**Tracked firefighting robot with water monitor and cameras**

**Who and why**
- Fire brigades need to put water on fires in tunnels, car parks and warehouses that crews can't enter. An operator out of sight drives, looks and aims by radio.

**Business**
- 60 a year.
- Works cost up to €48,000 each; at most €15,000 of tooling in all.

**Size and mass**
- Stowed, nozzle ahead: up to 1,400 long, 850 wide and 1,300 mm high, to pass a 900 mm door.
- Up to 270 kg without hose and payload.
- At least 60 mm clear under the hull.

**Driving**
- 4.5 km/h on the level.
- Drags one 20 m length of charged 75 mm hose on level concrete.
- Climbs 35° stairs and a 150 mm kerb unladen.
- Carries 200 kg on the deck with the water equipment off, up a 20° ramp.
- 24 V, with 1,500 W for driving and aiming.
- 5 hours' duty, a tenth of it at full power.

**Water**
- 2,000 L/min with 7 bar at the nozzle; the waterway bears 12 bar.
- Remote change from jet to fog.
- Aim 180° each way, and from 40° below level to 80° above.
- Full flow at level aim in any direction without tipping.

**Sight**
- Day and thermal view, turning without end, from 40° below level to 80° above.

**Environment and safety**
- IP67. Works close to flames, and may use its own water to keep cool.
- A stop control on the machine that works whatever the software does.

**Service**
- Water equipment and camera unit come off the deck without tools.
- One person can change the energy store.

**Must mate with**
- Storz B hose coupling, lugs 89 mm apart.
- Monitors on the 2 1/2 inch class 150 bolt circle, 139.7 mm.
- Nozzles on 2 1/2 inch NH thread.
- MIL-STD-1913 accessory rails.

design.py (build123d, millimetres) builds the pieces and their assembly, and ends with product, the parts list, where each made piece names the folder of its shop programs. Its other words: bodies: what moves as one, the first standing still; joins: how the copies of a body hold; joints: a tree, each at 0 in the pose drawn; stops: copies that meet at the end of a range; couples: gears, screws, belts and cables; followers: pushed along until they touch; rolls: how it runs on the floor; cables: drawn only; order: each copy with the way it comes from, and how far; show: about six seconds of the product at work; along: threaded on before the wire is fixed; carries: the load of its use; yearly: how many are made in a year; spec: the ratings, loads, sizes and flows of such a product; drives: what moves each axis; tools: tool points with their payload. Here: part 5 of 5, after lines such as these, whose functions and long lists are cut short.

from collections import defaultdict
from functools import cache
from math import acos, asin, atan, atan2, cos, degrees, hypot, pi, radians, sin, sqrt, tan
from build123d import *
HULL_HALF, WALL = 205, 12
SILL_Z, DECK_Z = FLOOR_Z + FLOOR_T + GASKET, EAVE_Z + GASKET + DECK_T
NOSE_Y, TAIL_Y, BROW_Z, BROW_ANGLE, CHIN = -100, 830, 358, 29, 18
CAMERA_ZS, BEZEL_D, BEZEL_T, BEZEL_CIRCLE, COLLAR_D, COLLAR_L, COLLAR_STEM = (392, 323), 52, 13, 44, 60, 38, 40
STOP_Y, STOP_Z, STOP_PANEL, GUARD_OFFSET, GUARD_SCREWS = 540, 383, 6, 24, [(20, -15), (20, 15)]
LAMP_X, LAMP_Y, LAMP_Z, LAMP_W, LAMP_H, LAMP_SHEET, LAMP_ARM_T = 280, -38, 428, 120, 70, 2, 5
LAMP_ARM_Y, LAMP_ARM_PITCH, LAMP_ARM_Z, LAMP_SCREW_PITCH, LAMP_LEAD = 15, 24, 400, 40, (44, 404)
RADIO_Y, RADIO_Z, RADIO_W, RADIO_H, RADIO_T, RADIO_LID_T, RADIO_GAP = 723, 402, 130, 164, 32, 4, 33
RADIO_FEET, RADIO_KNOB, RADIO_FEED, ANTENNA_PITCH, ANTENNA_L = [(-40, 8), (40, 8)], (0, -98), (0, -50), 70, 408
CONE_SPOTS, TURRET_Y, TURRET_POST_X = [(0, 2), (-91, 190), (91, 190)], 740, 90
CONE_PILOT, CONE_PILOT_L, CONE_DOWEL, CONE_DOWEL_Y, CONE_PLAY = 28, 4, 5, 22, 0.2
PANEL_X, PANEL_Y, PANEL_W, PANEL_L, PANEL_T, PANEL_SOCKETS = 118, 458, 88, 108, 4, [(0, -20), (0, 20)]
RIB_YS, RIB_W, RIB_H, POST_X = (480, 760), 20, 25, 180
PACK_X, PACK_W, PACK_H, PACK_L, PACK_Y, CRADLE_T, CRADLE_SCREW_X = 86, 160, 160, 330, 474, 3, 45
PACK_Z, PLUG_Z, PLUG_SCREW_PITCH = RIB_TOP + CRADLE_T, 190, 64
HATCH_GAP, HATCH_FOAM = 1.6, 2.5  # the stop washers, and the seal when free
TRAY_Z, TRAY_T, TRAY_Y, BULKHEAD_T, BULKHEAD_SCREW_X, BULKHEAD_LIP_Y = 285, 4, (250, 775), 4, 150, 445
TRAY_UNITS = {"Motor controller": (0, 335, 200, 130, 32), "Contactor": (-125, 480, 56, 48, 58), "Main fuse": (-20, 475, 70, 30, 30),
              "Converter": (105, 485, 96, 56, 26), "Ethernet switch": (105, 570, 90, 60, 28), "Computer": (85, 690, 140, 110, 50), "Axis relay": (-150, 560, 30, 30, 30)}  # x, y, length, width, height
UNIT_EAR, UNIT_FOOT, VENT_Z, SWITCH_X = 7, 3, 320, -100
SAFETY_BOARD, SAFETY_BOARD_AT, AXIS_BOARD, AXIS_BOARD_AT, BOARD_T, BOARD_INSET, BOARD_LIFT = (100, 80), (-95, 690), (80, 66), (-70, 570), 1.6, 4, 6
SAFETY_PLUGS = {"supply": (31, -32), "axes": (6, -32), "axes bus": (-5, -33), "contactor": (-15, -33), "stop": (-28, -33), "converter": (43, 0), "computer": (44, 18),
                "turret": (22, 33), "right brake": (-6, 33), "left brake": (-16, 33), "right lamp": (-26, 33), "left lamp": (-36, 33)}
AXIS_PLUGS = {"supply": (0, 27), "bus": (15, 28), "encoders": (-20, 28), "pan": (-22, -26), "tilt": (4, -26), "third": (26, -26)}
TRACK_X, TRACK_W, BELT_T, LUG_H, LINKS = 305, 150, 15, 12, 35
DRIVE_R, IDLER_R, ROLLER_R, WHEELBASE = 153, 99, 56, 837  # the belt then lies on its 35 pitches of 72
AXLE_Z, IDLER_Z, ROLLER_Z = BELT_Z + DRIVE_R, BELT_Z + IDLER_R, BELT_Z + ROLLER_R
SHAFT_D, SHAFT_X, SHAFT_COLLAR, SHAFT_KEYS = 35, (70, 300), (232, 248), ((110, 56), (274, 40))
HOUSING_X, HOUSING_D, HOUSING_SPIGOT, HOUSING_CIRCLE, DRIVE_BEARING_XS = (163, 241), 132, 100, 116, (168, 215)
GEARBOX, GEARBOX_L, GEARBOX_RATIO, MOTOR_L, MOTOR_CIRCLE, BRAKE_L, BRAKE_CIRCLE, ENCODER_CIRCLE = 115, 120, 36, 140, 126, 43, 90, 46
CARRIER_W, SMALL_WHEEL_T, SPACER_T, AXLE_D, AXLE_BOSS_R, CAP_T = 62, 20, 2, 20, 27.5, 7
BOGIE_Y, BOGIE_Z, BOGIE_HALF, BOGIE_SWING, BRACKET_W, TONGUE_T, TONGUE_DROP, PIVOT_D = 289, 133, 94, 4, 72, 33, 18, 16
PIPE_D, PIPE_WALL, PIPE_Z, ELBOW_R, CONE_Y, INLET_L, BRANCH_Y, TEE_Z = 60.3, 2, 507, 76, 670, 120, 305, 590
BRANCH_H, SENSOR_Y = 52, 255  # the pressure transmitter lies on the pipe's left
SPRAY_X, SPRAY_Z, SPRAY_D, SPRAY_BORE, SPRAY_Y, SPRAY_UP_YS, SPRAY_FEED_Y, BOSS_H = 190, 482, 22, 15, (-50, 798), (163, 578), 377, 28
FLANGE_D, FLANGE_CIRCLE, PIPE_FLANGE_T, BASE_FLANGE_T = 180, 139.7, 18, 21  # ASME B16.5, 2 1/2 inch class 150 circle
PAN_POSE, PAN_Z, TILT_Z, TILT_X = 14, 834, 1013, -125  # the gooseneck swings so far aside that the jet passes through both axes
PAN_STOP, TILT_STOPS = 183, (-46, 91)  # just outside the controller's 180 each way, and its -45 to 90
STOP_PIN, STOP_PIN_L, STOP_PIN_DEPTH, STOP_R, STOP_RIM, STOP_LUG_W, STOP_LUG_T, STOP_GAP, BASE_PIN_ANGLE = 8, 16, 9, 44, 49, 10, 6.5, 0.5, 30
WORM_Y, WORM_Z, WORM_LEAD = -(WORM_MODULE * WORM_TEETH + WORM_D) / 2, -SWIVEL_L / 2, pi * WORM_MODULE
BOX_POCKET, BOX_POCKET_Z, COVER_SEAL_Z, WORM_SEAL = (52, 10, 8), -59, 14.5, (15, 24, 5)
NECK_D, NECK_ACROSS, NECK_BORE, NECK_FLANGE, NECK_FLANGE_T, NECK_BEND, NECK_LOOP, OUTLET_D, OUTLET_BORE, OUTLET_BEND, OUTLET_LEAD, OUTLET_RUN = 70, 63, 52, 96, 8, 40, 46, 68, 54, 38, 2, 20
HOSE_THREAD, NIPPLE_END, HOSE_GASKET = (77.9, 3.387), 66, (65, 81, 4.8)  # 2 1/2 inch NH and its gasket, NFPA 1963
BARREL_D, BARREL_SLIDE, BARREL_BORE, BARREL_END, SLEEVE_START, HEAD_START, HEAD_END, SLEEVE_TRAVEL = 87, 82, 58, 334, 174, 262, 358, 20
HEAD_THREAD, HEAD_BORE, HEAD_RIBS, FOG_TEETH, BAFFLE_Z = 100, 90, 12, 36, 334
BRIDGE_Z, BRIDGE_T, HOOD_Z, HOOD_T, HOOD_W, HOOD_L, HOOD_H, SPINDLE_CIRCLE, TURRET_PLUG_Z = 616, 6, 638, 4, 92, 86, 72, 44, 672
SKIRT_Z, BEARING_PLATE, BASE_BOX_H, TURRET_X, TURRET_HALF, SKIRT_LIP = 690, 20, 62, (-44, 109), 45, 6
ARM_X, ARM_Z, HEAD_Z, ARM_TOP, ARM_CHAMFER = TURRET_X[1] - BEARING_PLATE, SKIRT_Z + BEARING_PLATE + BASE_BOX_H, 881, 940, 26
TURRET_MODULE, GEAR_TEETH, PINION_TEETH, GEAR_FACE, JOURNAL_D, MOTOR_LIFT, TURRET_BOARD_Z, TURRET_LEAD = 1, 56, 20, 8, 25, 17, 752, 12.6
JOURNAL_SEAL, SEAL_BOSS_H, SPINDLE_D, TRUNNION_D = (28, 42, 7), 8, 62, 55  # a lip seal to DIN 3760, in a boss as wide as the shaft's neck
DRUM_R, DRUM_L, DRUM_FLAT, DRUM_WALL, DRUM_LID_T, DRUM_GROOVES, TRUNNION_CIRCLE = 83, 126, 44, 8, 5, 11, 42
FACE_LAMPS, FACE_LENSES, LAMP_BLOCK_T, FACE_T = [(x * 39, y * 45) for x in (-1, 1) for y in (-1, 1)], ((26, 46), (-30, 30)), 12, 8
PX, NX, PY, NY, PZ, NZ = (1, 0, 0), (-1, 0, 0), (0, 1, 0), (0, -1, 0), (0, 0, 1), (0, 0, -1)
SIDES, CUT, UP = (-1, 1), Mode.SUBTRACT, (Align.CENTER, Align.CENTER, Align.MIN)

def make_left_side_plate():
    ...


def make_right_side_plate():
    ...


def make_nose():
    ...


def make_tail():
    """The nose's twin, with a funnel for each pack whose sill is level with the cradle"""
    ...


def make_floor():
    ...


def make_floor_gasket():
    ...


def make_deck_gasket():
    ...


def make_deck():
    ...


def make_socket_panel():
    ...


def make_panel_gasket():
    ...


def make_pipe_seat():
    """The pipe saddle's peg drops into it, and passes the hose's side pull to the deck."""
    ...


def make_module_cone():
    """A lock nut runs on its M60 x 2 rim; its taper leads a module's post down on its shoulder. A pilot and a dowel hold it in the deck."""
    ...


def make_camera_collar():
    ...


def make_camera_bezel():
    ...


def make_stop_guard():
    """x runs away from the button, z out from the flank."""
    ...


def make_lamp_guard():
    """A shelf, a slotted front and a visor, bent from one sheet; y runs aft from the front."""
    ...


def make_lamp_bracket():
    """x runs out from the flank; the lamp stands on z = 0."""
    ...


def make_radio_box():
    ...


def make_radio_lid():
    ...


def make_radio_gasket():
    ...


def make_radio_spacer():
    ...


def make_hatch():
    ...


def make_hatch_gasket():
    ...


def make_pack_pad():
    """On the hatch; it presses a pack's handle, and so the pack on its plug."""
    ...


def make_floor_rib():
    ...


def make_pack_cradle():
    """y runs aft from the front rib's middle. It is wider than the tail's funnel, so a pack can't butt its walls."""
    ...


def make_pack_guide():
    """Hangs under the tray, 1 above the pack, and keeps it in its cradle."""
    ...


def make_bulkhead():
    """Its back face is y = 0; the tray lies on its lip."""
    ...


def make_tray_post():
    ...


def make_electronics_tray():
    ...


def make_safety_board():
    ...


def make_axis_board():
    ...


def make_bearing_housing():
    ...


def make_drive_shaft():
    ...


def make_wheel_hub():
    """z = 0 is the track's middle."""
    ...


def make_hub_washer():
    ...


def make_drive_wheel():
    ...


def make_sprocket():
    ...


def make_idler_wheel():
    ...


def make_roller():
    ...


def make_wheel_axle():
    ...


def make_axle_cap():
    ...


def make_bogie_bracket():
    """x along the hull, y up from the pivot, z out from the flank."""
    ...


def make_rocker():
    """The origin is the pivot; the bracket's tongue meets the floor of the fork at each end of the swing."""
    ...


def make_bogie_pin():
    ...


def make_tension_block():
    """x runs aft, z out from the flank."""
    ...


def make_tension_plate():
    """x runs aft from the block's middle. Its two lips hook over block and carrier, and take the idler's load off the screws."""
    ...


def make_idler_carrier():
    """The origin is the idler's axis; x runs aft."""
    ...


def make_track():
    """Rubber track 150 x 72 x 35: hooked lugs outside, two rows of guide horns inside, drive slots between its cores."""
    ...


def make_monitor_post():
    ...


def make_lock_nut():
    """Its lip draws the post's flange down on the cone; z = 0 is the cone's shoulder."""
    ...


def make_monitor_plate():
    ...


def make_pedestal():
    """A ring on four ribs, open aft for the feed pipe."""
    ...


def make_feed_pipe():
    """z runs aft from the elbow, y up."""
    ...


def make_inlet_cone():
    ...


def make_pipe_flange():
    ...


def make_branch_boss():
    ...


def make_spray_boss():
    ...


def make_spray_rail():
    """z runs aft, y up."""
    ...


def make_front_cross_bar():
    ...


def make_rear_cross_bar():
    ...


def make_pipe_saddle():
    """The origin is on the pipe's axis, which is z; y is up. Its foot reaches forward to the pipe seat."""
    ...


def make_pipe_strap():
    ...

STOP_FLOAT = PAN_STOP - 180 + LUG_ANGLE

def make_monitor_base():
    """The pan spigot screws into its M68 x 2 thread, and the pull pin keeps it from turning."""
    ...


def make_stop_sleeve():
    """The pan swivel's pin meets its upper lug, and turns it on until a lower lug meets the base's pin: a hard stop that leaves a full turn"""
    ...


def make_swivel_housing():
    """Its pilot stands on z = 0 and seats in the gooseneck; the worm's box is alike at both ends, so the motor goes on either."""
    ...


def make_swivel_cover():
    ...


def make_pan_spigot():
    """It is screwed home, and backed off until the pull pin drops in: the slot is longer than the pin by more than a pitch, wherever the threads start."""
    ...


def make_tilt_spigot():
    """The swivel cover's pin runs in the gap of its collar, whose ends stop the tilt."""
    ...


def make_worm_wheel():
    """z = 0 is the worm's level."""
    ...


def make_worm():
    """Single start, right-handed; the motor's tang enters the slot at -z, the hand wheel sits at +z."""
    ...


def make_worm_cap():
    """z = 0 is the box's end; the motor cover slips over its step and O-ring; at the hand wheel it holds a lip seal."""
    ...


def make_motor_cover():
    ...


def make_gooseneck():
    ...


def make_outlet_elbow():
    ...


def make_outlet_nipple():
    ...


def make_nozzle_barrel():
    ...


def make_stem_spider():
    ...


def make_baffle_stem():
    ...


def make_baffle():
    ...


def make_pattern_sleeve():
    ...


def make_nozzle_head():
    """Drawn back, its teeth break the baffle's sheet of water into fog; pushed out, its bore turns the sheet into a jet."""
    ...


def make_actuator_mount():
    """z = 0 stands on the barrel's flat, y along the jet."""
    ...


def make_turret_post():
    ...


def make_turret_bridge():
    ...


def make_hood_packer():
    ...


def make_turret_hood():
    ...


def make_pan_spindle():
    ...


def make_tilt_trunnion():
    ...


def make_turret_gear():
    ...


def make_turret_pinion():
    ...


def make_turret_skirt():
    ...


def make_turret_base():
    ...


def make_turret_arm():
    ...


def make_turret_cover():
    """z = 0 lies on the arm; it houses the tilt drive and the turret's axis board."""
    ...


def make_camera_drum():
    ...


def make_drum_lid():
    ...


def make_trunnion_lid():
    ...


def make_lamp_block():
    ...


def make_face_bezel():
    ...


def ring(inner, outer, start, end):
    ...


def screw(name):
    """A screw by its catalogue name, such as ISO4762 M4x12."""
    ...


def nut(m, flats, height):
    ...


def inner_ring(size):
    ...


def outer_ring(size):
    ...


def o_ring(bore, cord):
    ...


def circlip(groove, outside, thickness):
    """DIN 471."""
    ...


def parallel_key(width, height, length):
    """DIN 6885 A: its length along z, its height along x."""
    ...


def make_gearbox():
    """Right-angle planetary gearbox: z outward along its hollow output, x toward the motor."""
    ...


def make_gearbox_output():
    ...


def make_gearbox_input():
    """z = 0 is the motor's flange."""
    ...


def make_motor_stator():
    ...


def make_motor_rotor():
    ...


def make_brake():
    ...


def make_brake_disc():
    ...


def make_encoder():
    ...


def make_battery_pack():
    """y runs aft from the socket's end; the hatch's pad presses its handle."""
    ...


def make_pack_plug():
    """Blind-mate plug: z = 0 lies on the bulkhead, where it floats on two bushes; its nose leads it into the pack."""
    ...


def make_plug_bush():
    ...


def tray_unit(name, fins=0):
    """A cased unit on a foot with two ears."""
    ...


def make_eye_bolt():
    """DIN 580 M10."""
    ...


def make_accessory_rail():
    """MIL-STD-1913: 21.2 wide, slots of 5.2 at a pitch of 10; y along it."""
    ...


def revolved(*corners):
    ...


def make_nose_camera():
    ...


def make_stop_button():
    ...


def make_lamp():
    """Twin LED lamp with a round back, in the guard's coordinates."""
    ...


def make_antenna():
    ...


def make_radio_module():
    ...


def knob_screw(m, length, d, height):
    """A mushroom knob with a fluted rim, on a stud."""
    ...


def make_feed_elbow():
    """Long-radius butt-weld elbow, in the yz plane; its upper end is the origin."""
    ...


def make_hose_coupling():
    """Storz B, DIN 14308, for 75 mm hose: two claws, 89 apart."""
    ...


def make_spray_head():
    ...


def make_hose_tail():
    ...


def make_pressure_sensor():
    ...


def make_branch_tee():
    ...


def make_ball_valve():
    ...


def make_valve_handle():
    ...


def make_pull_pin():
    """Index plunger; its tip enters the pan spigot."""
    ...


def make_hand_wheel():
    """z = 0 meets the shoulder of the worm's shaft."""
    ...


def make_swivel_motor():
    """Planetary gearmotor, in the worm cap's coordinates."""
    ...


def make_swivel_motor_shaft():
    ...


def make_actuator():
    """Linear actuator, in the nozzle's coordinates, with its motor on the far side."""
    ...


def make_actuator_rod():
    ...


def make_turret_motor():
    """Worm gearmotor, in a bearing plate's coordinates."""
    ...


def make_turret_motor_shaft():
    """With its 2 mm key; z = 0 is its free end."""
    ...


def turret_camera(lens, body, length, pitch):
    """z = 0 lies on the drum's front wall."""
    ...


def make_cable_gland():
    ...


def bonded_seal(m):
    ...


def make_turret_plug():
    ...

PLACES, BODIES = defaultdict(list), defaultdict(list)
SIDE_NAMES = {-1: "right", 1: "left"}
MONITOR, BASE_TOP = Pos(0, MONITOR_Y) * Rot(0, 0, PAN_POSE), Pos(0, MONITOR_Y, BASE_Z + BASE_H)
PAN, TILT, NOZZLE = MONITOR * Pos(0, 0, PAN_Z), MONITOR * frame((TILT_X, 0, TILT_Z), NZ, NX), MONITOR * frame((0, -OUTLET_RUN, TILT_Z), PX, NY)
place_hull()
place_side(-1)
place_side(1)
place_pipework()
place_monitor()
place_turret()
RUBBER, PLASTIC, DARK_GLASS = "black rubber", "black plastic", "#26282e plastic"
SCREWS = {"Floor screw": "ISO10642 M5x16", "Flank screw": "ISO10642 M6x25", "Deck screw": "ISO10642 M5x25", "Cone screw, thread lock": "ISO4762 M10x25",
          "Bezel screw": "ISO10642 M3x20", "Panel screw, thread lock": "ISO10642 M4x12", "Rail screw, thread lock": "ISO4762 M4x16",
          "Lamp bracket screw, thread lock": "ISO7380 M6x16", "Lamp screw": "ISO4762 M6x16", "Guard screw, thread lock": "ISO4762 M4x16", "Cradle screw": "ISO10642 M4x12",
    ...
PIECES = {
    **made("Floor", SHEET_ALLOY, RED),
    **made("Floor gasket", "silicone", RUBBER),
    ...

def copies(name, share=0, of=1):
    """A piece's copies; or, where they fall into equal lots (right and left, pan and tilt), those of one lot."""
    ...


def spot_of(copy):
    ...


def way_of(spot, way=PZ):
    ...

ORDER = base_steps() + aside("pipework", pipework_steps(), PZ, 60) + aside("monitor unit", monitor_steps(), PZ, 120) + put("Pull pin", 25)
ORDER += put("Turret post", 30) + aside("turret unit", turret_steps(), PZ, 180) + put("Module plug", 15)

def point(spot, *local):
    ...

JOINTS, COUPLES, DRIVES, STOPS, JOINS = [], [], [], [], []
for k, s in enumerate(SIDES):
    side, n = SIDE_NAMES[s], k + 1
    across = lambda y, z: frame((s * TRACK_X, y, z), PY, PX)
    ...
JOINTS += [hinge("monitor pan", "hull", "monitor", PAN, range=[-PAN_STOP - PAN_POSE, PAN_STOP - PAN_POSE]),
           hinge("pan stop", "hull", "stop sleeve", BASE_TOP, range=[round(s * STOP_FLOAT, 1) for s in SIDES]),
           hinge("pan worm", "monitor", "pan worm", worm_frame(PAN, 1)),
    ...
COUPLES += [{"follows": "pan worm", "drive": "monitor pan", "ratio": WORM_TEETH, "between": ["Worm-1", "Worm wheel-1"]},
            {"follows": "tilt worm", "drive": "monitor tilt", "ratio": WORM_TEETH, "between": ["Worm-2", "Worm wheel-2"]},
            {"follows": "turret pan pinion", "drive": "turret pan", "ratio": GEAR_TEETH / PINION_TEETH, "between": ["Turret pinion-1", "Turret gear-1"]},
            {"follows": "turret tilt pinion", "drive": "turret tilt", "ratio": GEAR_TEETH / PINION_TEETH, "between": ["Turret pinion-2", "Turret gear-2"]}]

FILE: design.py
STOPS += [{"joint": "monitor tilt", "at": angle, "between": ["Tilt spigot-1", "Stop pin-2"]} for angle in TILT_STOPS]
STOPS += [{"joint": "pan stop", "at": round(s * STOP_FLOAT, 1), "between": ["Stop sleeve-1", "Stop pin-3"]} for s in SIDES]
FOLLOWERS = [{"joint": "pan stop", "between": ["Stop sleeve-1", "Stop pin-1"], "pushed": True}]
# The worms pass a third of their torque, and lock themselves. The jet asks nothing of them; seals and bearings ask about 20 N m, and the nozzle's weight 24 of the tilt.
DRIVES += [{"joint": "monitor pan", "by": ["Swivel motor-1", "Swivel motor shaft-1"], "rated": 75, "peak": 110, "speed": 24},
           {"joint": "monitor tilt", "by": ["Swivel motor-2", "Swivel motor shaft-2"], "rated": 75, "peak": 110, "speed": 10},
           {"joint": "nozzle sleeve", "by": ["Actuator-1", "Actuator rod-1"], "rated": 400, "peak": 500, "speed": 5},
           {"joint": "turret pan", "by": ["Turret motor-1", "Turret motor shaft-1"], "rated": 3, "peak": 6, "speed": 45},
           {"joint": "turret tilt", "by": ["Turret motor-2", "Turret motor shaft-2"], "rated": 3, "peak": 6, "speed": 30}]
JOINS += [[a, b, "weld"] for a, b in (("Feed elbow-1", "Pipe flange-1"), ("Feed elbow-1", "Feed pipe-1"), ("Feed pipe-1", "Inlet cone-1"), ("Branch boss-1", "Feed pipe-1"), ("Branch boss-2", "Feed pipe-1"),
                                      ("Tilt spigot-1", "Outlet elbow-1"), ("Outlet elbow-1", "Outlet nipple-1"))]  # TIG
JOINS += [["Cable bush-1", "Trunnion lid-1", "press"], ["Stop pin-3", "Monitor base-1", "press"]] + [[dowel, "Deck-1", "press"] for dowel in copies("Cone dowel")]
JOINS += [[copy, "Hatch-1", "glue"] for copy in copies("Hatch gasket") + copies("Hatch washer") + copies("Pack pad")]
JOINS += [[a, b, "glue"] for a, b in (("Camera collar-1", "Nose-1"), ("Radio module-1", "Radio box-1"), ("Radio spacer-4", "Right side plate-1"), ("Slip ring-1", "Pan spindle-1"),
                                      ("Zoom window-1", "Lamp block-1"), ("Thermal window-1", "Lamp block-1"))]
# Flange sealant closes the metal seams of the flanks, the camera bezels, the worm caps and the turret; pipe threads have thread sealant; the radio's lead is potted. None is drawn
# The O-rings of the swivels and the sleeve run in silicone grease; the worms and the lip seals are packed with grease
# A harness of several cores is drawn as one cable, and the ties that hold the cables are left out


# ---------------------------------------------------------------- Cables and hoses

# Supply: two packs of 24 V and 50 Ah, charged outside the robot; the power switch closes their own switches through a pilot contact.
#   24 V drives: fuse 100 A - contactor - motor controller, 2 x 80 A peak, in 25 mm2 (d 8); three phases of 10 mm2 (d 12) to each track motor.
#   24 V control: fuse 20 A - safety board; from there the converter (7.5 A), coils and lamps (7.5 A), and the turret and the axis relay's coil (5 A).
#   24 V monitor: fuse 25 A - axis relay (40 A) - XT60 plug (30 A) of the hull's axis board, in 4 mm2 (d 4); 12.6 A rated and 18.6 A at the peak of all three drives.
#   12 V, 8 A: converter - computer and Ethernet switch, whose ports feed the radio and the four cameras.
# Safety board: the stop button's NC contact feeds the contactor's coil, both brakes (1 A each) and the relays of both axis boards;
#   it switches these and both lamps (0.75 A each) on CAN from the computer.
# Motor controller: Hall sensors, thermistors and encoders of both tracks; CAN to the computer.
# Axis board in the hull: monitor pan and tilt (6 A, 9 A peak) and the nozzle's actuator, through a deck socket and the monitor's harness (6 ways);
#   its other 8 ways are 24 V and RS-485 for both absolute encoders, the actuator's potentiometer, and the 4 to 20 mA of the pressure sensor.
# Aim interlock, in that board: the jet pushes 179 N a bar, 1013 above the ground. From the sensor's pressure, the pan and the hull's inclination, the board bars
#   any aim that leaves less than 1.2 against tipping, and raises the nozzle at full speed if the pressure rises; a dead sensor counts as 12 bar. On level ground:
#                    ahead    abeam    aft
#   level jet up to  5.5 bar  4 bar    3.5 bar
#   tilt at 7 bar    15       40       55 degrees at least (2000 L/min)
#   tilt at 12 bar   35       55       70
# Axis board in the turret: pan, tilt (0.5 A each), their encoders on RS-485 and the four lamps; supply (2 ways), CAN (2) and two cameras (4 each) pass the slip ring.

def cable(d, start, end, *spots, finish=RUBBER):
    """From the heading start to the heading end through spots: points of the hull, or (body, point)."""
    bodies, points = zip(*[spot if isinstance(spot[0], str) else ("hull", spot) for spot in spots])
    ways = [start, *[(Vector(b) - Vector(a)).normalized() + (Vector(c) - Vector(b)).normalized() for a, b, c in zip(points, points[1:], points[2:])], end]
    return {"d": d, "finish": finish, "through": [[body, list(p), [round(v, 3) for v in Vector(way).normalized()]] for body, p, way in zip(bodies, points, ways)]}


def on_monitor(*spots, body="monitor"):
    return [(body, point(MONITOR, *spot)) for spot in spots]


def terminal(name, x, side=-1):
    """On the front (-1) or the back (1) of a unit on the tray."""
    centre, y, _, width, _ = TRAY_UNITS[name]
    return centre + x, y + side * width / 2, TRAY_Z + TRAY_T + 16


def board_pin(centre, x, y):
    return centre[0] + x, centre[1] + y, TRAY_Z + TRAY_T + BOARD_LIFT + BOARD_T


def safety_pin(plug, x=0):
    return board_pin(SAFETY_BOARD_AT, SAFETY_PLUGS[plug][0] + x, SAFETY_PLUGS[plug][1])


def axis_pin(plug, x=0):
    return board_pin(AXIS_BOARD_AT, AXIS_PLUGS[plug][0] + x, AXIS_PLUGS[plug][1])


def turret_pin(plug):
    x, y, z = point(spot_of("Axis board-2"), *AXIS_PLUGS[plug], BOARD_T)
    return x, y - TURRET_Y, z


PLUG_Y, SOCKET_Z, FORK, PLUS = RIB_YS[0] - RIB_W / 2 - BULKHEAD_T - 22, DECK_Z - 21, (-15, 80, 785), "red plastic"
CABLES = [cable(8, NY, PY, terminal("Main fuse", -12), (-55, 436, 335), (-95, 430, 335), terminal("Contactor", 9), finish=PLUS),
          cable(8, NY, NY, terminal("Contactor", -9), (-115, 428, 308), terminal("Motor controller", -85, 1), finish=PLUS),
          cable(4, PY, NZ, terminal("Main fuse", -12, 1), (-18, 560, 335), (-40, 640, 340), safety_pin("supply", -3.6), finish=PLUS),
          cable(4, PY, NZ, terminal("Motor controller", -20, 1), (-10, 440, 345), (-10, 560, 350), (-40, 645, 350), safety_pin("supply", 3.6)),
          cable(4, PZ, NY, safety_pin("contactor"), (-125, 630, 335), (-130, 540, 325), terminal("Contactor", 0, 1)),
          cable(5, PX, NZ, (48 - HULL_HALF, STOP_Y, STOP_Z), (-132, 570, 383), (-125, 645, 350), safety_pin("stop")),
          cable(4, PZ, NY, safety_pin("axes"), (-105, 640, 330), (-152, 605, 312), terminal("Axis relay", -7, 1)),
          cable(4, PY, PY, terminal("Main fuse", 8, 1), (-32, 514, 310), (-110, 521, 308), terminal("Axis relay", 0), finish=PLUS),
          cable(4, PY, NZ, terminal("Axis relay", 7, 1), (-130, 598, 322), (-95, 598, 342), axis_pin("supply", -3.6), finish=PLUS),
          cable(4, PY, NZ, terminal("Motor controller", -32, 1), (-40, 440, 345), (-58, 560, 350), axis_pin("supply", 3.6)),
          cable(3, PZ, NZ, safety_pin("axes bus"), (-80, 628, 345), axis_pin("bus")),
          cable(5, PZ, NY, safety_pin("converter"), (-25, 660, 340), (30, 560, 340), (85, 530, 312), terminal("Converter", -16, 1)),
          cable(4, PY, PY, terminal("Converter", 16, 1), terminal("Ethernet switch", 16)),
          cable(4, PY, PY, terminal("Converter", 40, 1), (165, 545, 305), (165, 600, 305), terminal("Computer", 60)),
          cable(5, PY, PY, terminal("Ethernet switch", -15, 1), terminal("Computer", 5)),
          cable(4, NY, NZ, terminal("Computer", -55), (5, 618, 325), (-30, 690, 345), safety_pin("computer")),
          cable(4, NY, NY, terminal("Computer", -40), (40, 560, 305), (40, 450, 305), terminal("Motor controller", 40, 1)),
          *[cable(3, PZ, PZ, axis_pin(plug), (-50, 535 + 4 * k, 355), (80, 466 + 4 * k, 375), (PANEL_X - 4.5 + 3 * k, PANEL_Y + 20, SOCKET_Z)) for k, plug in enumerate(("pan", "tilt", "third", "encoders"))],
          cable(5, PZ, PZ, safety_pin("turret"), (-40, 690, 375), (90, 470, 385), (PANEL_X, PANEL_Y - 20, SOCKET_Z)),
          cable(4, NZ, NX, (PANEL_X + 3, PANEL_Y - 20, SOCKET_Z), (160, 490, 360), (175, 555, 320), (150, 570, 305)),
          cable(4, NZ, PX, (-HULL_HALF - RADIO_GAP - 14, RADIO_Y, RADIO_Z + 20), (-256, RADIO_Y, 372), (-238, RADIO_Y, RADIO_Z + RADIO_FEED[1]), (-215, RADIO_Y, 352), (-190, RADIO_Y, 352),
                (-100, 690, 385), (10, 600, 350), (60, 580, 305))]
for z, x in zip(CAMERA_ZS, (55, 65)):
    CABLES += [cable(5, PY, NZ, (0, NOSE_Y + 42, z), (0, -20, z), (x, 250, 380), (x, 480, 375), (x + 20, 550, 350), (x + 25, 565, TRAY_Z + TRAY_T + 28))]
for s in SIDES:
    x = s * (HOUSING_X[0] - GEARBOX / 2)
    CABLES += [cable(8, NY, PY, (s * PACK_X - s * 12, PLUG_Y, PLUG_Z), (s * 72, 418, 225), (s * 70, 418, 280), (s * 62, 420, 312), (-8 + s * 25, 436, 318), terminal("Main fuse", 12), finish=PLUS),
               cable(8, NY, NY, (s * PACK_X + s * 12, PLUG_Y, PLUG_Z), (s * 100, 419, 225), (s * 102, 423, 275), terminal("Motor controller", s * 95, 1)),
               cable(3, NY, PY, (SWITCH_X, TAIL_Y - 36, VENT_Z), (SWITCH_X + 4 * s, 755, 350), (s * PACK_X, 480, 368), (s * PACK_X, 418, 335), (s * PACK_X, 418, 230), (s * PACK_X, PLUG_Y, PLUG_Z + 6)),
               cable(12, PZ, (-s, 0, 0), (x, GEARBOX_L + MOTOR_L - 12, AXLE_Z + 50), (s * 140, 290, 262), (s * 160, 312, 287), (s * 140, 320, 316), (s * 100, 320, 308)),
               cable(4, PY, (-s, 0, 0), (x, GEARBOX_L + MOTOR_L + BRAKE_L + 24, AXLE_Z), (s * 140, 350, 215), (s * 160, 345, 287), (s * 140, 350, 312), (s * 100, 350, 305)),
               cable(4, PZ, NZ, (x, GEARBOX_L + MOTOR_L + 30, AXLE_Z + 52), (s * 150, 335, 258), (s * 166, 356, 287), (s * 166, 420, 360), (s * 60 - 60, 680, 380), safety_pin(f"{SIDE_NAMES[s]} brake")),
               cable(4, PY, NZ, (s * (LAMP_X - 40), LAMP_Y + 76, LAMP_Z + 30), (s * 236, 54, 440), (s * 226, *LAMP_LEAD), (s * HULL_HALF, *LAMP_LEAD), (s * 185, *LAMP_LEAD), (s * 150, 120, 400), (s * 60 - 70, 620, 400), safety_pin(f"{SIDE_NAMES[s]} lamp")),
               cable(2.5, PZ, PZ, (-HULL_HALF - RADIO_GAP - 18, RADIO_Y + s * ANTENNA_PITCH / 2, RADIO_Z + 64), (-HULL_HALF - RADIO_GAP - 18, RADIO_Y + s * ANTENNA_PITCH / 2, RADIO_Z + RADIO_H / 2 - 10)),
               cable(18, (s, 0, 0), (s, 0, 0), (s * 76, BRANCH_Y, TEE_Z), (s * 145, 322, 578), (s * 222, 335, 548), (s * 168, 335, 526), (s * 100, 340, 515), (s * 92, 368, 490),
                     (s * (SPRAY_X - BOSS_H - 26), SPRAY_FEED_Y, SPRAY_Z))]  # spray hose
CABLES += [cable(18, PZ, way_of(MONITOR, (0, -0.6, 0.8)), (PANEL_X, PANEL_Y + 20, DECK_Z + 21), (112, 530, 530), (84, 640, 545), (24, 680, 554), (-6, 620, 552), (0, 500, 569),
                 *on_monitor(FORK)),  # the monitor's sleeved harness, forked at its end; it isn't tied, and its loop on the pipe pays out the 170 that half a turn of pan asks
           cable(4, PX, NZ, (BRANCH_H + 42, SENSOR_Y, PIPE_Z), (122, 285, 490), (134, 340, 452), (146, 440, 458), (134, 468, 486), (PANEL_X + 6, PANEL_Y + 20, DECK_Z + 21)),  # the sensor's lead, in the same plug
           cable(11, PZ, NZ, *on_monitor(FORK, (-5, 95, 860), (-10, 72, 918), (-12, 32, 940), (-12, -4, 923), (-16, -30, 902), (-36, -54, 880), (-68, -65, 860), (-75, WORM_Y, PAN_Z - 10))),
           cable(11, PZ, way_of(MONITOR, PX), *on_monitor(FORK, (-68, 38, 800), (-128, 22, 815), (-146, 62, 836), (-152, 92, 880), (-150, 72, 924), (TILT_X + 10, -WORM_Y, TILT_Z - 75))),
           cable(11, PZ, way_of(MONITOR, NY), *on_monitor(FORK, (40, 60, 830), (56, -5, 870), (74, -20, 907), (55, -15, 940), (50, 25, 945), (62, 12, 990)),
                 *on_monitor((60, -55, 1045), (44, -100, 1092), (38, -104 - OUTLET_RUN, TILT_Z + 92), body="nozzle")),
           cable(6, PZ, PZ, (PANEL_X, PANEL_Y - 20, DECK_Z + 21), (138, 462, 492), (135, 570, 492), (95, 660, 495), (55, 715, 535), (14, 737, 560), (0, TURRET_Y, BRIDGE_Z - 28), (0, TURRET_Y, BRIDGE_Z - 8), (0, TURRET_Y, HOOD_Z + 10), (0, TURRET_Y, SKIRT_Z + 14)),
           cable(2, PX, PZ, (8 - SPINDLE_D / 2, TURRET_Y, TURRET_PLUG_Z), (-8, TURRET_Y, 674), (-4.6, TURRET_Y, 684), (-4.6, TURRET_Y, SKIRT_Z + 14))]  # the turret's service plug
PAN_MOTOR_TOP, TILT_MOTOR_X = SKIRT_Z + BEARING_PLATE + MOTOR_LIFT + 22, ARM_X + BEARING_PLATE + MOTOR_LIFT + 10  # where their leads leave
for start, end, spots in ((PZ, PX, [(0, 0, 728), (16, 0, 754), (70, 0, 756), (TURRET_X[1], 0, 754), (132, -12, 752), turret_pin("supply")]),
                          (PZ, PX, [(0, -2, 728), (14, -4, 756), (70, -3, 759), (TURRET_X[1], -1, 758), (132, -8, 760), turret_pin("bus")]),
                          (PZ, PX, [(80, 0, PAN_MOTOR_TOP), (91, 3, 757), (TURRET_X[1], 3, 754), (132, 12, 760), turret_pin("pan")]),
                          (NZ, PX, [(TILT_MOTOR_X, 0, 781), (138, 14, 760), turret_pin("tilt")]),
                          (NZ, PX, [(TILT_MOTOR_X, -6, 781), (140, -20, 770), turret_pin("encoders")]),
                          (PZ, PX, [(80, -4, PAN_MOTOR_TOP), (91, -4, 757), (TURRET_X[1], -3, 754), (135, -18, 765), turret_pin("encoders")])):
    CABLES += [cable(3, start, end, *[("turret", (x, TURRET_Y + y, z)) for x, y, z in spots])]
FROM_SLIP_RING = [(0, 2, 728), (14, 3, 752), (70, 2, 753), (TURRET_X[1], 1, 752), (135, 4, 757)]
for start, first, end, last in ((PZ, FROM_SLIP_RING, NZ, (20, 40, 932)), (PZ, FROM_SLIP_RING, NY, (10, 6, 850)), (NX, [turret_pin("third"), (146, 14, 757)], NY, (39, -DRUM_FLAT, HEAD_Z + 45))):
    CABLES += [cable(3, start, end, *[("turret", (x, TURRET_Y + y, z)) for x, y, z in (*first, (152, 4, 779), (155, 0, 810), (153, 0, 862), (132, 0, 874), (118, 0, HEAD_Z))],
                     *[("camera head", (x, TURRET_Y + y, z)) for x, y, z in ((80, 0, HEAD_Z), (58, 0, HEAD_Z), (42, last[1] / 2 + 10, (HEAD_Z + last[2]) / 2 + 8), last)])]
for (xa, za), (xb, zb) in (((39, 45), (-39, 45)), ((-39, 45), (-39, -45)), ((-39, -45), (39, -45))):  # two cores from lamp to lamp
    loop = [(xa, -DRUM_FLAT, za), (xa, -33, za), (xa + (xb - xa) * 0.1, -29, za * 1.3 if za == zb else za * 0.8), (xb + (xa - xb) * 0.1, -29, zb * 1.3 if za == zb else zb * 0.8), (xb, -33, zb), (xb, -DRUM_FLAT, zb)]
    CABLES += [cable(3, PY, NY, *[("camera head", (x, TURRET_Y + y, HEAD_Z + z)) for x, y, z in loop])]


def placed(name, piece):
    return [spot * piece for spot in PLACES[name]]


def screws(name):
    return placed(name, screw(SCREWS[name]))


if __name__ == "__main__":
    assembly = Compound(children=[
        *placed("Floor", make_floor()),  # Floor
        *placed("Floor gasket", make_floor_gasket()),  # Floor gasket
        *placed("Right side plate", make_right_side_plate()),  # Right side plate
        *placed("Left side plate", make_left_side_plate()),  # Left side plate
        *placed("Nose", make_nose()),  # Nose
        *placed("Tail", make_tail()),  # Tail
        *placed("Deck gasket", make_deck_gasket()),  # Deck gasket
        *placed("Deck", make_deck()),  # Deck
        *placed("Socket panel", make_socket_panel()),  # Socket panel
        *placed("Panel gasket", make_panel_gasket()),  # Panel gasket
        *placed("Pipe seat", make_pipe_seat()),  # Pipe seat
        *placed("Module cone", make_module_cone()),  # Module cone
        *placed("Camera collar", make_camera_collar()),  # Camera collar
        *placed("Camera bezel", make_camera_bezel()),  # Camera bezel
        *placed("Stop guard", make_stop_guard()),  # Stop guard
        *placed("Lamp guard", make_lamp_guard()),  # Lamp guard
        *placed("Lamp bracket", make_lamp_bracket()),  # Lamp bracket
        *placed("Radio box", make_radio_box()),  # Radio box
        *placed("Radio lid", make_radio_lid()),  # Radio lid
        *placed("Radio gasket", make_radio_gasket()),  # Radio gasket
        *placed("Radio spacer", make_radio_spacer()),  # Radio spacer
        *placed("Hatch", make_hatch()),  # Hatch
        *placed("Hatch gasket", make_hatch_gasket()),  # Hatch gasket
        *placed("Pack pad", make_pack_pad()),  # Pack pad
        *placed("Floor rib", make_floor_rib()),  # Floor rib
        *placed("Pack cradle", make_pack_cradle()),  # Pack cradle
        *placed("Pack guide", make_pack_guide()),  # Pack guide
        *placed("Bulkhead", make_bulkhead()),  # Bulkhead
        *placed("Tray post", make_tray_post()),  # Tray post
        *placed("Electronics tray", make_electronics_tray()),  # Electronics tray
        *placed("Safety board", make_safety_board()),  # Safety board
        *placed("Axis board", make_axis_board()),  # Axis board
        *placed("Bearing housing", make_bearing_housing()),  # Bearing housing
        *placed("Drive shaft", make_drive_shaft()),  # Drive shaft
        *placed("Wheel hub", make_wheel_hub()),  # Wheel hub
        *placed("Hub washer", make_hub_washer()),  # Hub washer
        *placed("Drive wheel", make_drive_wheel()),  # Drive wheel
        *placed("Sprocket", make_sprocket()),  # Sprocket
        *placed("Idler wheel", make_idler_wheel()),  # Idler wheel
        *placed("Roller", make_roller()),  # Roller
        *placed("Wheel axle", make_wheel_axle()),  # Wheel axle
        *placed("Axle cap", make_axle_cap()),  # Axle cap
        *placed("Bogie bracket", make_bogie_bracket()),  # Bogie bracket
        *placed("Rocker", make_rocker()),  # Rocker
        *placed("Bogie pin", make_bogie_pin()),  # Bogie pin
        *placed("Tension block", make_tension_block()),  # Tension block
        *placed("Tension plate", make_tension_plate()),  # Tension plate
        *placed("Idler carrier", make_idler_carrier()),  # Idler carrier
        *placed("Monitor post", make_monitor_post()),  # Monitor post
        *placed("Lock nut", make_lock_nut()),  # Lock nut
        *placed("Monitor plate", make_monitor_plate()),  # Monitor plate
        *placed("Pedestal", make_pedestal()),  # Pedestal
        *placed("Feed pipe", make_feed_pipe()),  # Feed pipe
        *placed("Inlet cone", make_inlet_cone()),  # Inlet cone
        *placed("Pipe flange", make_pipe_flange()),  # Pipe flange
        *placed("Branch boss", make_branch_boss()),  # Branch boss
        *placed("Spray boss", make_spray_boss()),  # Spray boss
        *placed("Spray rail", make_spray_rail()),  # Spray rail
        *placed("Front cross bar", make_front_cross_bar()),  # Front cross bar
        *placed("Rear cross bar", make_rear_cross_bar()),  # Rear cross bar
        *placed("Pipe saddle", make_pipe_saddle()),  # Pipe saddle
        *placed("Pipe strap", make_pipe_strap()),  # Pipe strap
        *placed("Monitor base", make_monitor_base()),  # Monitor base
        *placed("Stop sleeve", make_stop_sleeve()),  # Stop sleeve
        *placed("Swivel housing", make_swivel_housing()),  # Swivel housing
        *placed("Swivel cover", make_swivel_cover()),  # Swivel cover
        *placed("Pan spigot", make_pan_spigot()),  # Pan spigot
        *placed("Tilt spigot", make_tilt_spigot()),  # Tilt spigot
        *placed("Worm wheel", make_worm_wheel()),  # Worm wheel
        *placed("Worm", make_worm()),  # Worm
        *placed("Worm cap", make_worm_cap()),  # Worm cap
        *placed("Pan motor cover", make_motor_cover()),  # Pan motor cover
        *placed("Tilt motor cover", make_motor_cover()),  # Tilt motor cover
        *placed("Gooseneck", make_gooseneck()),  # Gooseneck
        *placed("Outlet elbow", make_outlet_elbow()),  # Outlet elbow
        *placed("Outlet nipple", make_outlet_nipple()),  # Outlet nipple
        *placed("Nozzle barrel", make_nozzle_barrel()),  # Nozzle barrel
        *placed("Stem spider", make_stem_spider()),  # Stem spider
        *placed("Baffle stem", make_baffle_stem()),  # Baffle stem
        *placed("Baffle", make_baffle()),  # Baffle
        *placed("Pattern sleeve", make_pattern_sleeve()),  # Pattern sleeve
        *placed("Nozzle head", make_nozzle_head()),  # Nozzle head
        *placed("Actuator mount", make_actuator_mount()),  # Actuator mount
        *placed("Turret post", make_turret_post()),  # Turret post
        *placed("Turret bridge", make_turret_bridge()),  # Turret bridge
        *placed("Hood packer", make_hood_packer()),  # Hood packer
        *placed("Turret hood", make_turret_hood()),  # Turret hood
        *placed("Pan spindle", make_pan_spindle()),  # Pan spindle
        *placed("Tilt trunnion", make_tilt_trunnion()),  # Tilt trunnion
        *placed("Turret gear", make_turret_gear()),  # Turret gear

        *placed("Turret pinion", make_turret_pinion()),  # Turret pinion
        *placed("Turret skirt", make_turret_skirt()),  # Turret skirt
        *placed("Turret base", make_turret_base()),  # Turret base
        *placed("Turret arm", make_turret_arm()),  # Turret arm
        *placed("Turret cover", make_turret_cover()),  # Turret cover
        *placed("Camera drum", make_camera_drum()),  # Camera drum
        *placed("Drum lid", make_drum_lid()),  # Drum lid
        *placed("Trunnion lid", make_trunnion_lid()),  # Trunnion lid
        *placed("Lamp block", make_lamp_block()),  # Lamp block
        *placed("Face bezel", make_face_bezel()),  # Face bezel
        *placed("Track", make_track()),  # Track
        *placed("Gearbox", make_gearbox()),  # Gearbox
        *placed("Gearbox output", make_gearbox_output()),  # Gearbox output
        *placed("Gearbox input", make_gearbox_input()),  # Gearbox input
        *placed("Motor stator", make_motor_stator()),  # Motor stator
        *placed("Motor rotor", make_motor_rotor()),  # Motor rotor
        *placed("Brake", make_brake()),  # Brake
        *placed("Brake disc", make_brake_disc()),  # Brake disc
        *placed("Encoder", make_encoder()),  # Encoder
        *placed("Shaft seal", ring(45, 72, 0, 7)),  # Shaft seal
        *placed("Pivot bush", ring(PIVOT_D + 0.03, PIVOT_D + 2, 0, 15)),  # Pivot bush
        *placed("Gearbox key", parallel_key(10, 8, SHAFT_KEYS[0][1])),  # Gearbox key
        *placed("Hub key", parallel_key(10, 8, SHAFT_KEYS[1][1])),  # Hub key
        *placed("Wheel key", parallel_key(8, 5, 25)),  # Wheel key
        *placed("Gear key", parallel_key(4, 4, 8)),  # Gear key
        *placed("Shaft circlip", circlip(33, 41, 1.5)),  # Shaft circlip
        *placed("Pin circlip", circlip(15.2, 20.5, 1)),  # Pin circlip
        *placed("Spigot circlip", circlip(62, 71, 2.5)),  # Spigot circlip
        *placed("Gear circlip", circlip(23.9, 30, 1.2)),  # Gear circlip
        *placed("Battery pack", make_battery_pack()),  # Battery pack
        *placed("Pack plug", make_pack_plug()),  # Pack plug
        *placed("Plug bush", make_plug_bush()),  # Plug bush
        *placed("Axis relay", tray_unit("Axis relay")),  # Axis relay
        *placed("Motor controller", tray_unit("Motor controller", 11)),  # Motor controller
        *placed("Contactor", tray_unit("Contactor")),  # Contactor
        *placed("Main fuse", tray_unit("Main fuse")),  # Main fuse
        *placed("Converter", tray_unit("Converter", 7)),  # Converter
        *placed("Ethernet switch", tray_unit("Ethernet switch")),  # Ethernet switch
        *placed("Computer", tray_unit("Computer", 9)),  # Computer
        *placed("Cable bush", revolved((5, -4.5), (TURRET_LEAD / 2 + 0.045, -4.5), (TURRET_LEAD / 2 + 0.045, 0), (7.5, 0), (7.5, 1.5), (5, 1.5, 1))),  # Cable bush
        *placed("Wheel spacer", ring(AXLE_D + 0.1, 26, 0, SPACER_T)),  # Wheel spacer
        *placed("Board spacer", ring(3.2, 6, 0, BOARD_LIFT)),  # Board spacer
        *placed("Motor spacer", ring(3.2, 5.5, 0, MOTOR_LIFT)),  # Motor spacer
        *placed("Eye bolt", make_eye_bolt()),  # Eye bolt
        *placed("Accessory rail", make_accessory_rail()),  # Accessory rail
        *placed("Pressure vent", revolved((1.5, -10), (6, -10), (6, 0), (8.5, 0), (8.5, 7, 2), (1.5, 7))),  # Pressure vent
        *placed("Power switch", revolved((0, -36), (7, -36), (7, -14), (8, -14), (8, 0), (9.5, 0), (9.5, 1), (8, 2), (6, 2), (6, 1.5), (0, 1.5))),  # Power switch
        *placed("Cone screw seal", bonded_seal(10)),  # Cone screw seal
        *placed("Block screw seal", bonded_seal(10)),  # Block screw seal
        *placed("Housing screw seal", bonded_seal(8)),  # Housing screw seal
        *placed("Gearbox screw seal", bonded_seal(8)),  # Gearbox screw seal
        *placed("Rib screw seal", bonded_seal(6)),  # Rib screw seal
        *placed("Radio screw seal", bonded_seal(6)),  # Radio screw seal
        *placed("Worm seal", ring(*WORM_SEAL[:2], 0, WORM_SEAL[2])),  # Worm seal
        *placed("Nozzle gasket", ring(*HOSE_GASKET[:2], 0, HOSE_GASKET[2])),  # Nozzle gasket
        *placed("Motor grommet", revolved((5.5, -4.5), (8.5, -4.5), (8.5, -3.2), (7.35, -3.2), (7.35, -0.2), (9, -0.2), (9, 2, 1), (5.5, 2))),  # Motor grommet
        *placed("Deck socket", revolved((0, -22), (10, -22), (10, -11), (12, -11), (12, 0), (15.5, 0), (15.5, 4), (9, 4), (9, -6), (0, -6))),  # Deck socket
        *placed("Socket nut", nut(24, 30, 4)),  # Socket nut
        *placed("Module plug", revolved((0, -8), (9, -8), (9, 0), (12, 0), (12, 10), (10, 16), (0, 16))),  # Module plug
        *placed("Driving camera", make_nose_camera()),  # Driving camera
        *placed("Infrared camera", make_nose_camera()),  # Infrared camera
        *placed("Camera window", ring(0, 36, 0, 4)),  # Camera window
        *placed("Infrared window", ring(0, 36, 0, 4)),  # Infrared window
        *placed("Stop button", make_stop_button()),  # Stop button
        *placed("Stop button nut", nut(22, 27, 5)),  # Stop button nut
        *placed("Lamp", make_lamp()),  # Lamp
        *placed("Lamp lens", revolved((0, 0), (19, 0), (19, 4), (12, 7), (0, 7.5))),  # Lamp lens
        *placed("Antenna", make_antenna()),  # Antenna
        *placed("Radio module", make_radio_module()),  # Radio module
        *placed("Radio knob", knob_screw(6, 50, 30, 26)),  # Radio knob
        *placed("Hatch knob", knob_screw(6, 25, 25, 16)),  # Hatch knob
        *placed("Turret knob", knob_screw(10, 160, 42, 24)),  # Turret knob
        *placed("Feed elbow", make_feed_elbow()),  # Feed elbow
        *placed("Hose coupling", make_hose_coupling()),  # Hose coupling
        *placed("Pressure sensor", make_pressure_sensor()),  # Pressure sensor
        *placed("Branch tee", make_branch_tee()),  # Branch tee
        *placed("Ball valve", make_ball_valve()),  # Ball valve
        *placed("Valve handle", make_valve_handle()),  # Valve handle
        *placed("Spray head", make_spray_head()),  # Spray head
        *placed("End spray head", make_spray_head()),  # End spray head
        *placed("Hose tail", make_hose_tail()),  # Hose tail
        *placed("Grease nipple", revolved((0, -5.5), (3, -5.5), (3, 0), (4, 0), (4, 3), (2.2, 4), (2.2, 6), (3.2, 7.5), (2, 10), (0, 10))),  # Grease nipple
        *placed("Pull pin", make_pull_pin()),  # Pull pin
        *placed("Hand wheel", make_hand_wheel()),  # Hand wheel
        *placed("Swivel motor", make_swivel_motor()),  # Swivel motor
        *placed("Swivel motor shaft", make_swivel_motor_shaft()),  # Swivel motor shaft
        *placed("Actuator", make_actuator()),  # Actuator
        *placed("Actuator rod", make_actuator_rod()),  # Actuator rod
        *placed("Turret motor", make_turret_motor()),  # Turret motor
        *placed("Turret motor shaft", make_turret_motor_shaft()),  # Turret motor shaft
        *placed("Slip ring", ring(5.2, 12.5, -20, 0)),  # Slip ring
        *placed("Slip ring rotor", revolved((1.25, -16), (2.5, -16), (2.5, 0), (4.5, 0), (4.5, 4), (1.25, 4))),  # Slip ring rotor
        *placed("Turret plug", make_turret_plug()),  # Turret plug
        *placed("Zoom camera", turret_camera(40, 50, 82, 58)),  # Zoom camera
        *placed("Thermal camera", turret_camera(24, 30, 42, 40)),  # Thermal camera
        *placed("Zoom window", ring(0, 48, 0, 3)),  # Zoom window
        *placed("Thermal window", ring(0, 32, 0, 3)),  # Thermal window
        *placed("Turret lamp", revolved((0, 0), (12, 0), (12, LAMP_BLOCK_T), (9, LAMP_BLOCK_T), (9, 16), (0, 18.5))),  # Turret lamp
        *placed("Hatch washer", ring(6.4, 12, 0, HATCH_GAP)),  # Hatch washer
        *placed("Cable gland", make_cable_gland()),  # Cable gland
        *placed("Journal seal", ring(*JOURNAL_SEAL[:2], 0, JOURNAL_SEAL[2])),  # Journal seal
        *placed("Cone dowel", ring(0, CONE_DOWEL, 0, 2 * CONE_DOWEL)),  # Cone dowel
        *placed("Stop pin", ring(0, STOP_PIN, 0, STOP_PIN_L)),  # Stop pin
        *placed("Motor cover seal", o_ring(60, 1.5)),  # Motor cover seal
        *placed("Tension nut", nut(16, 24, 8)),  # Tension nut
        *placed("Flange nut", nut(12, 18, 10.8)),  # Flange nut
        *placed("Housing seal", o_ring(95, 3)),  # Housing seal
        *placed("Flange seal", o_ring(62, 3)),  # Flange seal
        *placed("Spigot seal", o_ring(55, 3)),  # Spigot seal
        *placed("Sleeve seal", o_ring(77, 3)),  # Sleeve seal
        *placed("Inner ring 6004", inner_ring(6004)),  # Inner ring 6004
        *placed("Outer ring 6004", outer_ring(6004)),  # Outer ring 6004
        *placed("Inner ring 6207", inner_ring(6207)),  # Inner ring 6207
        *placed("Outer ring 6207", outer_ring(6207)),  # Outer ring 6207
        *placed("Inner ring 6805", inner_ring(6805)),  # Inner ring 6805
        *placed("Outer ring 6805", outer_ring(6805)),  # Outer ring 6805
        *placed("Inner ring 6813", inner_ring(6813)),  # Inner ring 6813
        *placed("Outer ring 6813", outer_ring(6813)),  # Outer ring 6813
        *placed("Inner ring 7202", inner_ring(7202)),  # Inner ring 7202
        *placed("Outer ring 7202", outer_ring(7202)),  # Outer ring 7202
        *screws("Floor screw"),  # Floor screw
        *screws("Flank screw"),  # Flank screw
        *screws("Deck screw"),  # Deck screw
        *screws("Cone screw, thread lock"),  # Cone screw, thread lock
        *screws("Bezel screw"),  # Bezel screw
        *screws("Panel screw, thread lock"),  # Panel screw, thread lock
        *screws("Rail screw, thread lock"),  # Rail screw, thread lock
        *screws("Lamp bracket screw, thread lock"),  # Lamp bracket screw, thread lock
        *screws("Lamp screw"),  # Lamp screw
        *screws("Guard screw, thread lock"),  # Guard screw, thread lock
        *screws("Cradle screw"),  # Cradle screw
        *screws("Plug screw"),  # Plug screw
        *screws("Bulkhead screw"),  # Bulkhead screw
        *screws("Lip screw"),  # Lip screw
        *screws("Guide screw"),  # Guide screw
        *screws("Seat screw, thread lock"),  # Seat screw, thread lock
        *screws("Radio screw, thread lock"),  # Radio screw, thread lock
        *screws("Radio lid screw"),  # Radio lid screw
        *screws("Rib screw, thread lock"),  # Rib screw, thread lock
        *screws("Tray screw"),  # Tray screw
        *screws("Unit screw, thread lock"),  # Unit screw, thread lock
        *screws("Board screw"),  # Board screw
        *screws("Housing screw"),  # Housing screw
        *screws("Gearbox screw"),  # Gearbox screw
        *screws("Motor screw"),  # Motor screw
        *screws("Brake screw"),  # Brake screw
        *screws("Encoder screw"),  # Encoder screw
        *screws("Hub screw, thread lock"),  # Hub screw, thread lock
        *screws("Sprocket screw, thread lock"),  # Sprocket screw, thread lock
        *screws("Wheel screw, thread lock"),  # Wheel screw, thread lock
        *screws("Bracket screw, thread lock"),  # Bracket screw, thread lock
        *screws("Axle screw, thread lock"),  # Axle screw, thread lock
        *screws("Block screw"),  # Block screw
        *screws("Slide screw, thread lock"),  # Slide screw, thread lock
        *screws("Tension screw"),  # Tension screw
        *screws("Post screw"),  # Post screw
        *screws("Pedestal screw"),  # Pedestal screw
        *screws("Flange bolt"),  # Flange bolt
        *screws("Hanger screw"),  # Hanger screw
        *screws("Rail set screw"),  # Rail set screw
        *screws("Saddle screw"),  # Saddle screw
        *screws("Strap screw"),  # Strap screw
        *screws("Neck screw"),  # Neck screw
        *screws("Swivel screw"),  # Swivel screw
        *screws("Worm cap screw"),  # Worm cap screw
        *screws("Hand wheel set screw"),  # Hand wheel set screw
        *screws("Swivel motor screw"),  # Swivel motor screw
        *screws("Motor cover screw"),  # Motor cover screw
        *screws("Spider screw, thread lock"),  # Spider screw, thread lock
        *screws("Baffle screw, thread lock"),  # Baffle screw, thread lock
        *screws("Mount screw"),  # Mount screw
        *screws("Actuator screw"),  # Actuator screw
        *screws("Rod screw"),  # Rod screw
        *screws("Spindle screw"),  # Spindle screw
        *screws("Skirt screw"),  # Skirt screw
        *screws("Arm screw"),  # Arm screw
        *screws("Turret cover screw"),  # Turret cover screw
        *screws("Turret motor screw"),  # Turret motor screw
        *screws("Pinion set screw, thread lock"),  # Pinion set screw, thread lock
        *screws("Trunnion screw"),  # Trunnion screw
        *screws("Drum screw"),  # Drum screw
        *screws("Camera screw"),  # Camera screw
        *screws("Face screw"),  # Face screw
    ])

product = {
    "name": "Tracked firefighting robot",
    "yearly": 60,
    "pieces": PIECES,
    "bodies": dict(BODIES),
    "joins": JOINS,
    "joints": JOINTS,
    "stops": STOPS,
    "couples": COUPLES,
    "followers": FOLLOWERS,
    "drives": DRIVES,
    "rolls": {"along": [0, -1, 0], "wheels": [["right track", "Drive wheel-1"], ["left track", "Drive wheel-3"]], "driven_by": "right track"},
    "tools": [{"on": "Baffle-1", "at": point(NOZZLE, 0, 0, BAFFLE_Z + 20), "payload_kg": 1.5}],  # the water that stands in the nozzle
    "cables": CABLES,
    "carries": [{"on": ["Deck-1"], "newtons": 2000}],
    "spec": {"grams": 236500,
             "size": [None, 2 * TRACK_X + TRACK_W, None], "volts": 24, "watts": 1500, "ip": 67, "run_hours": 5, "use": "vehicle, outdoor",
             "mates": [["Inlet cone-1", "G2 1/2"], ["Monitor base-1", f"PCD {FLANGE_CIRCLE}"]],
             # The jet pushes 1250 N at 2000 L/min. Level, that would lift a track: the aim interlock raises the nozzle first. 12 bar is what the waterway bears.
             "loads": [{"on": "Baffle-1", "newtons": 1250, "way": way_of(NOZZLE, NZ)}, {"in": "Feed pipe-1", "bar": 12}, {"in": "Gooseneck-1", "bar": 12}],
             "flows": [{"of": "water", "bar": 12, "in": [0, CONE_Y + INLET_L, PIPE_Z], "out": point(NOZZLE, 23, 0, BAFFLE_Z - 9), "bore": 6}]},
    "order": ORDER,
    "show": [{"move": {"right track": 200, "left track": 200, "turret pan": 40}
              | {f"{side} {end} rollers": round(200 * DRIVE_R / ROLLER_R) for side in SIDE_NAMES.values() for end in ("front", "rear")}, "seconds": 1.5},
             {"move": {"monitor pan": -60, "monitor tilt": 45, "turret pan": -45, "turret tilt": 30}, "seconds": 1.5},
             {"move": {"monitor pan": 40, "monitor tilt": 25, "nozzle sleeve": SLEEVE_TRAVEL, "turret pan": 35}, "seconds": 2},
             {"move": {"monitor pan": 0, "monitor tilt": 0, "nozzle sleeve": 0, "turret pan": 0, "turret tilt": 0}, "seconds": 1.5}],
}
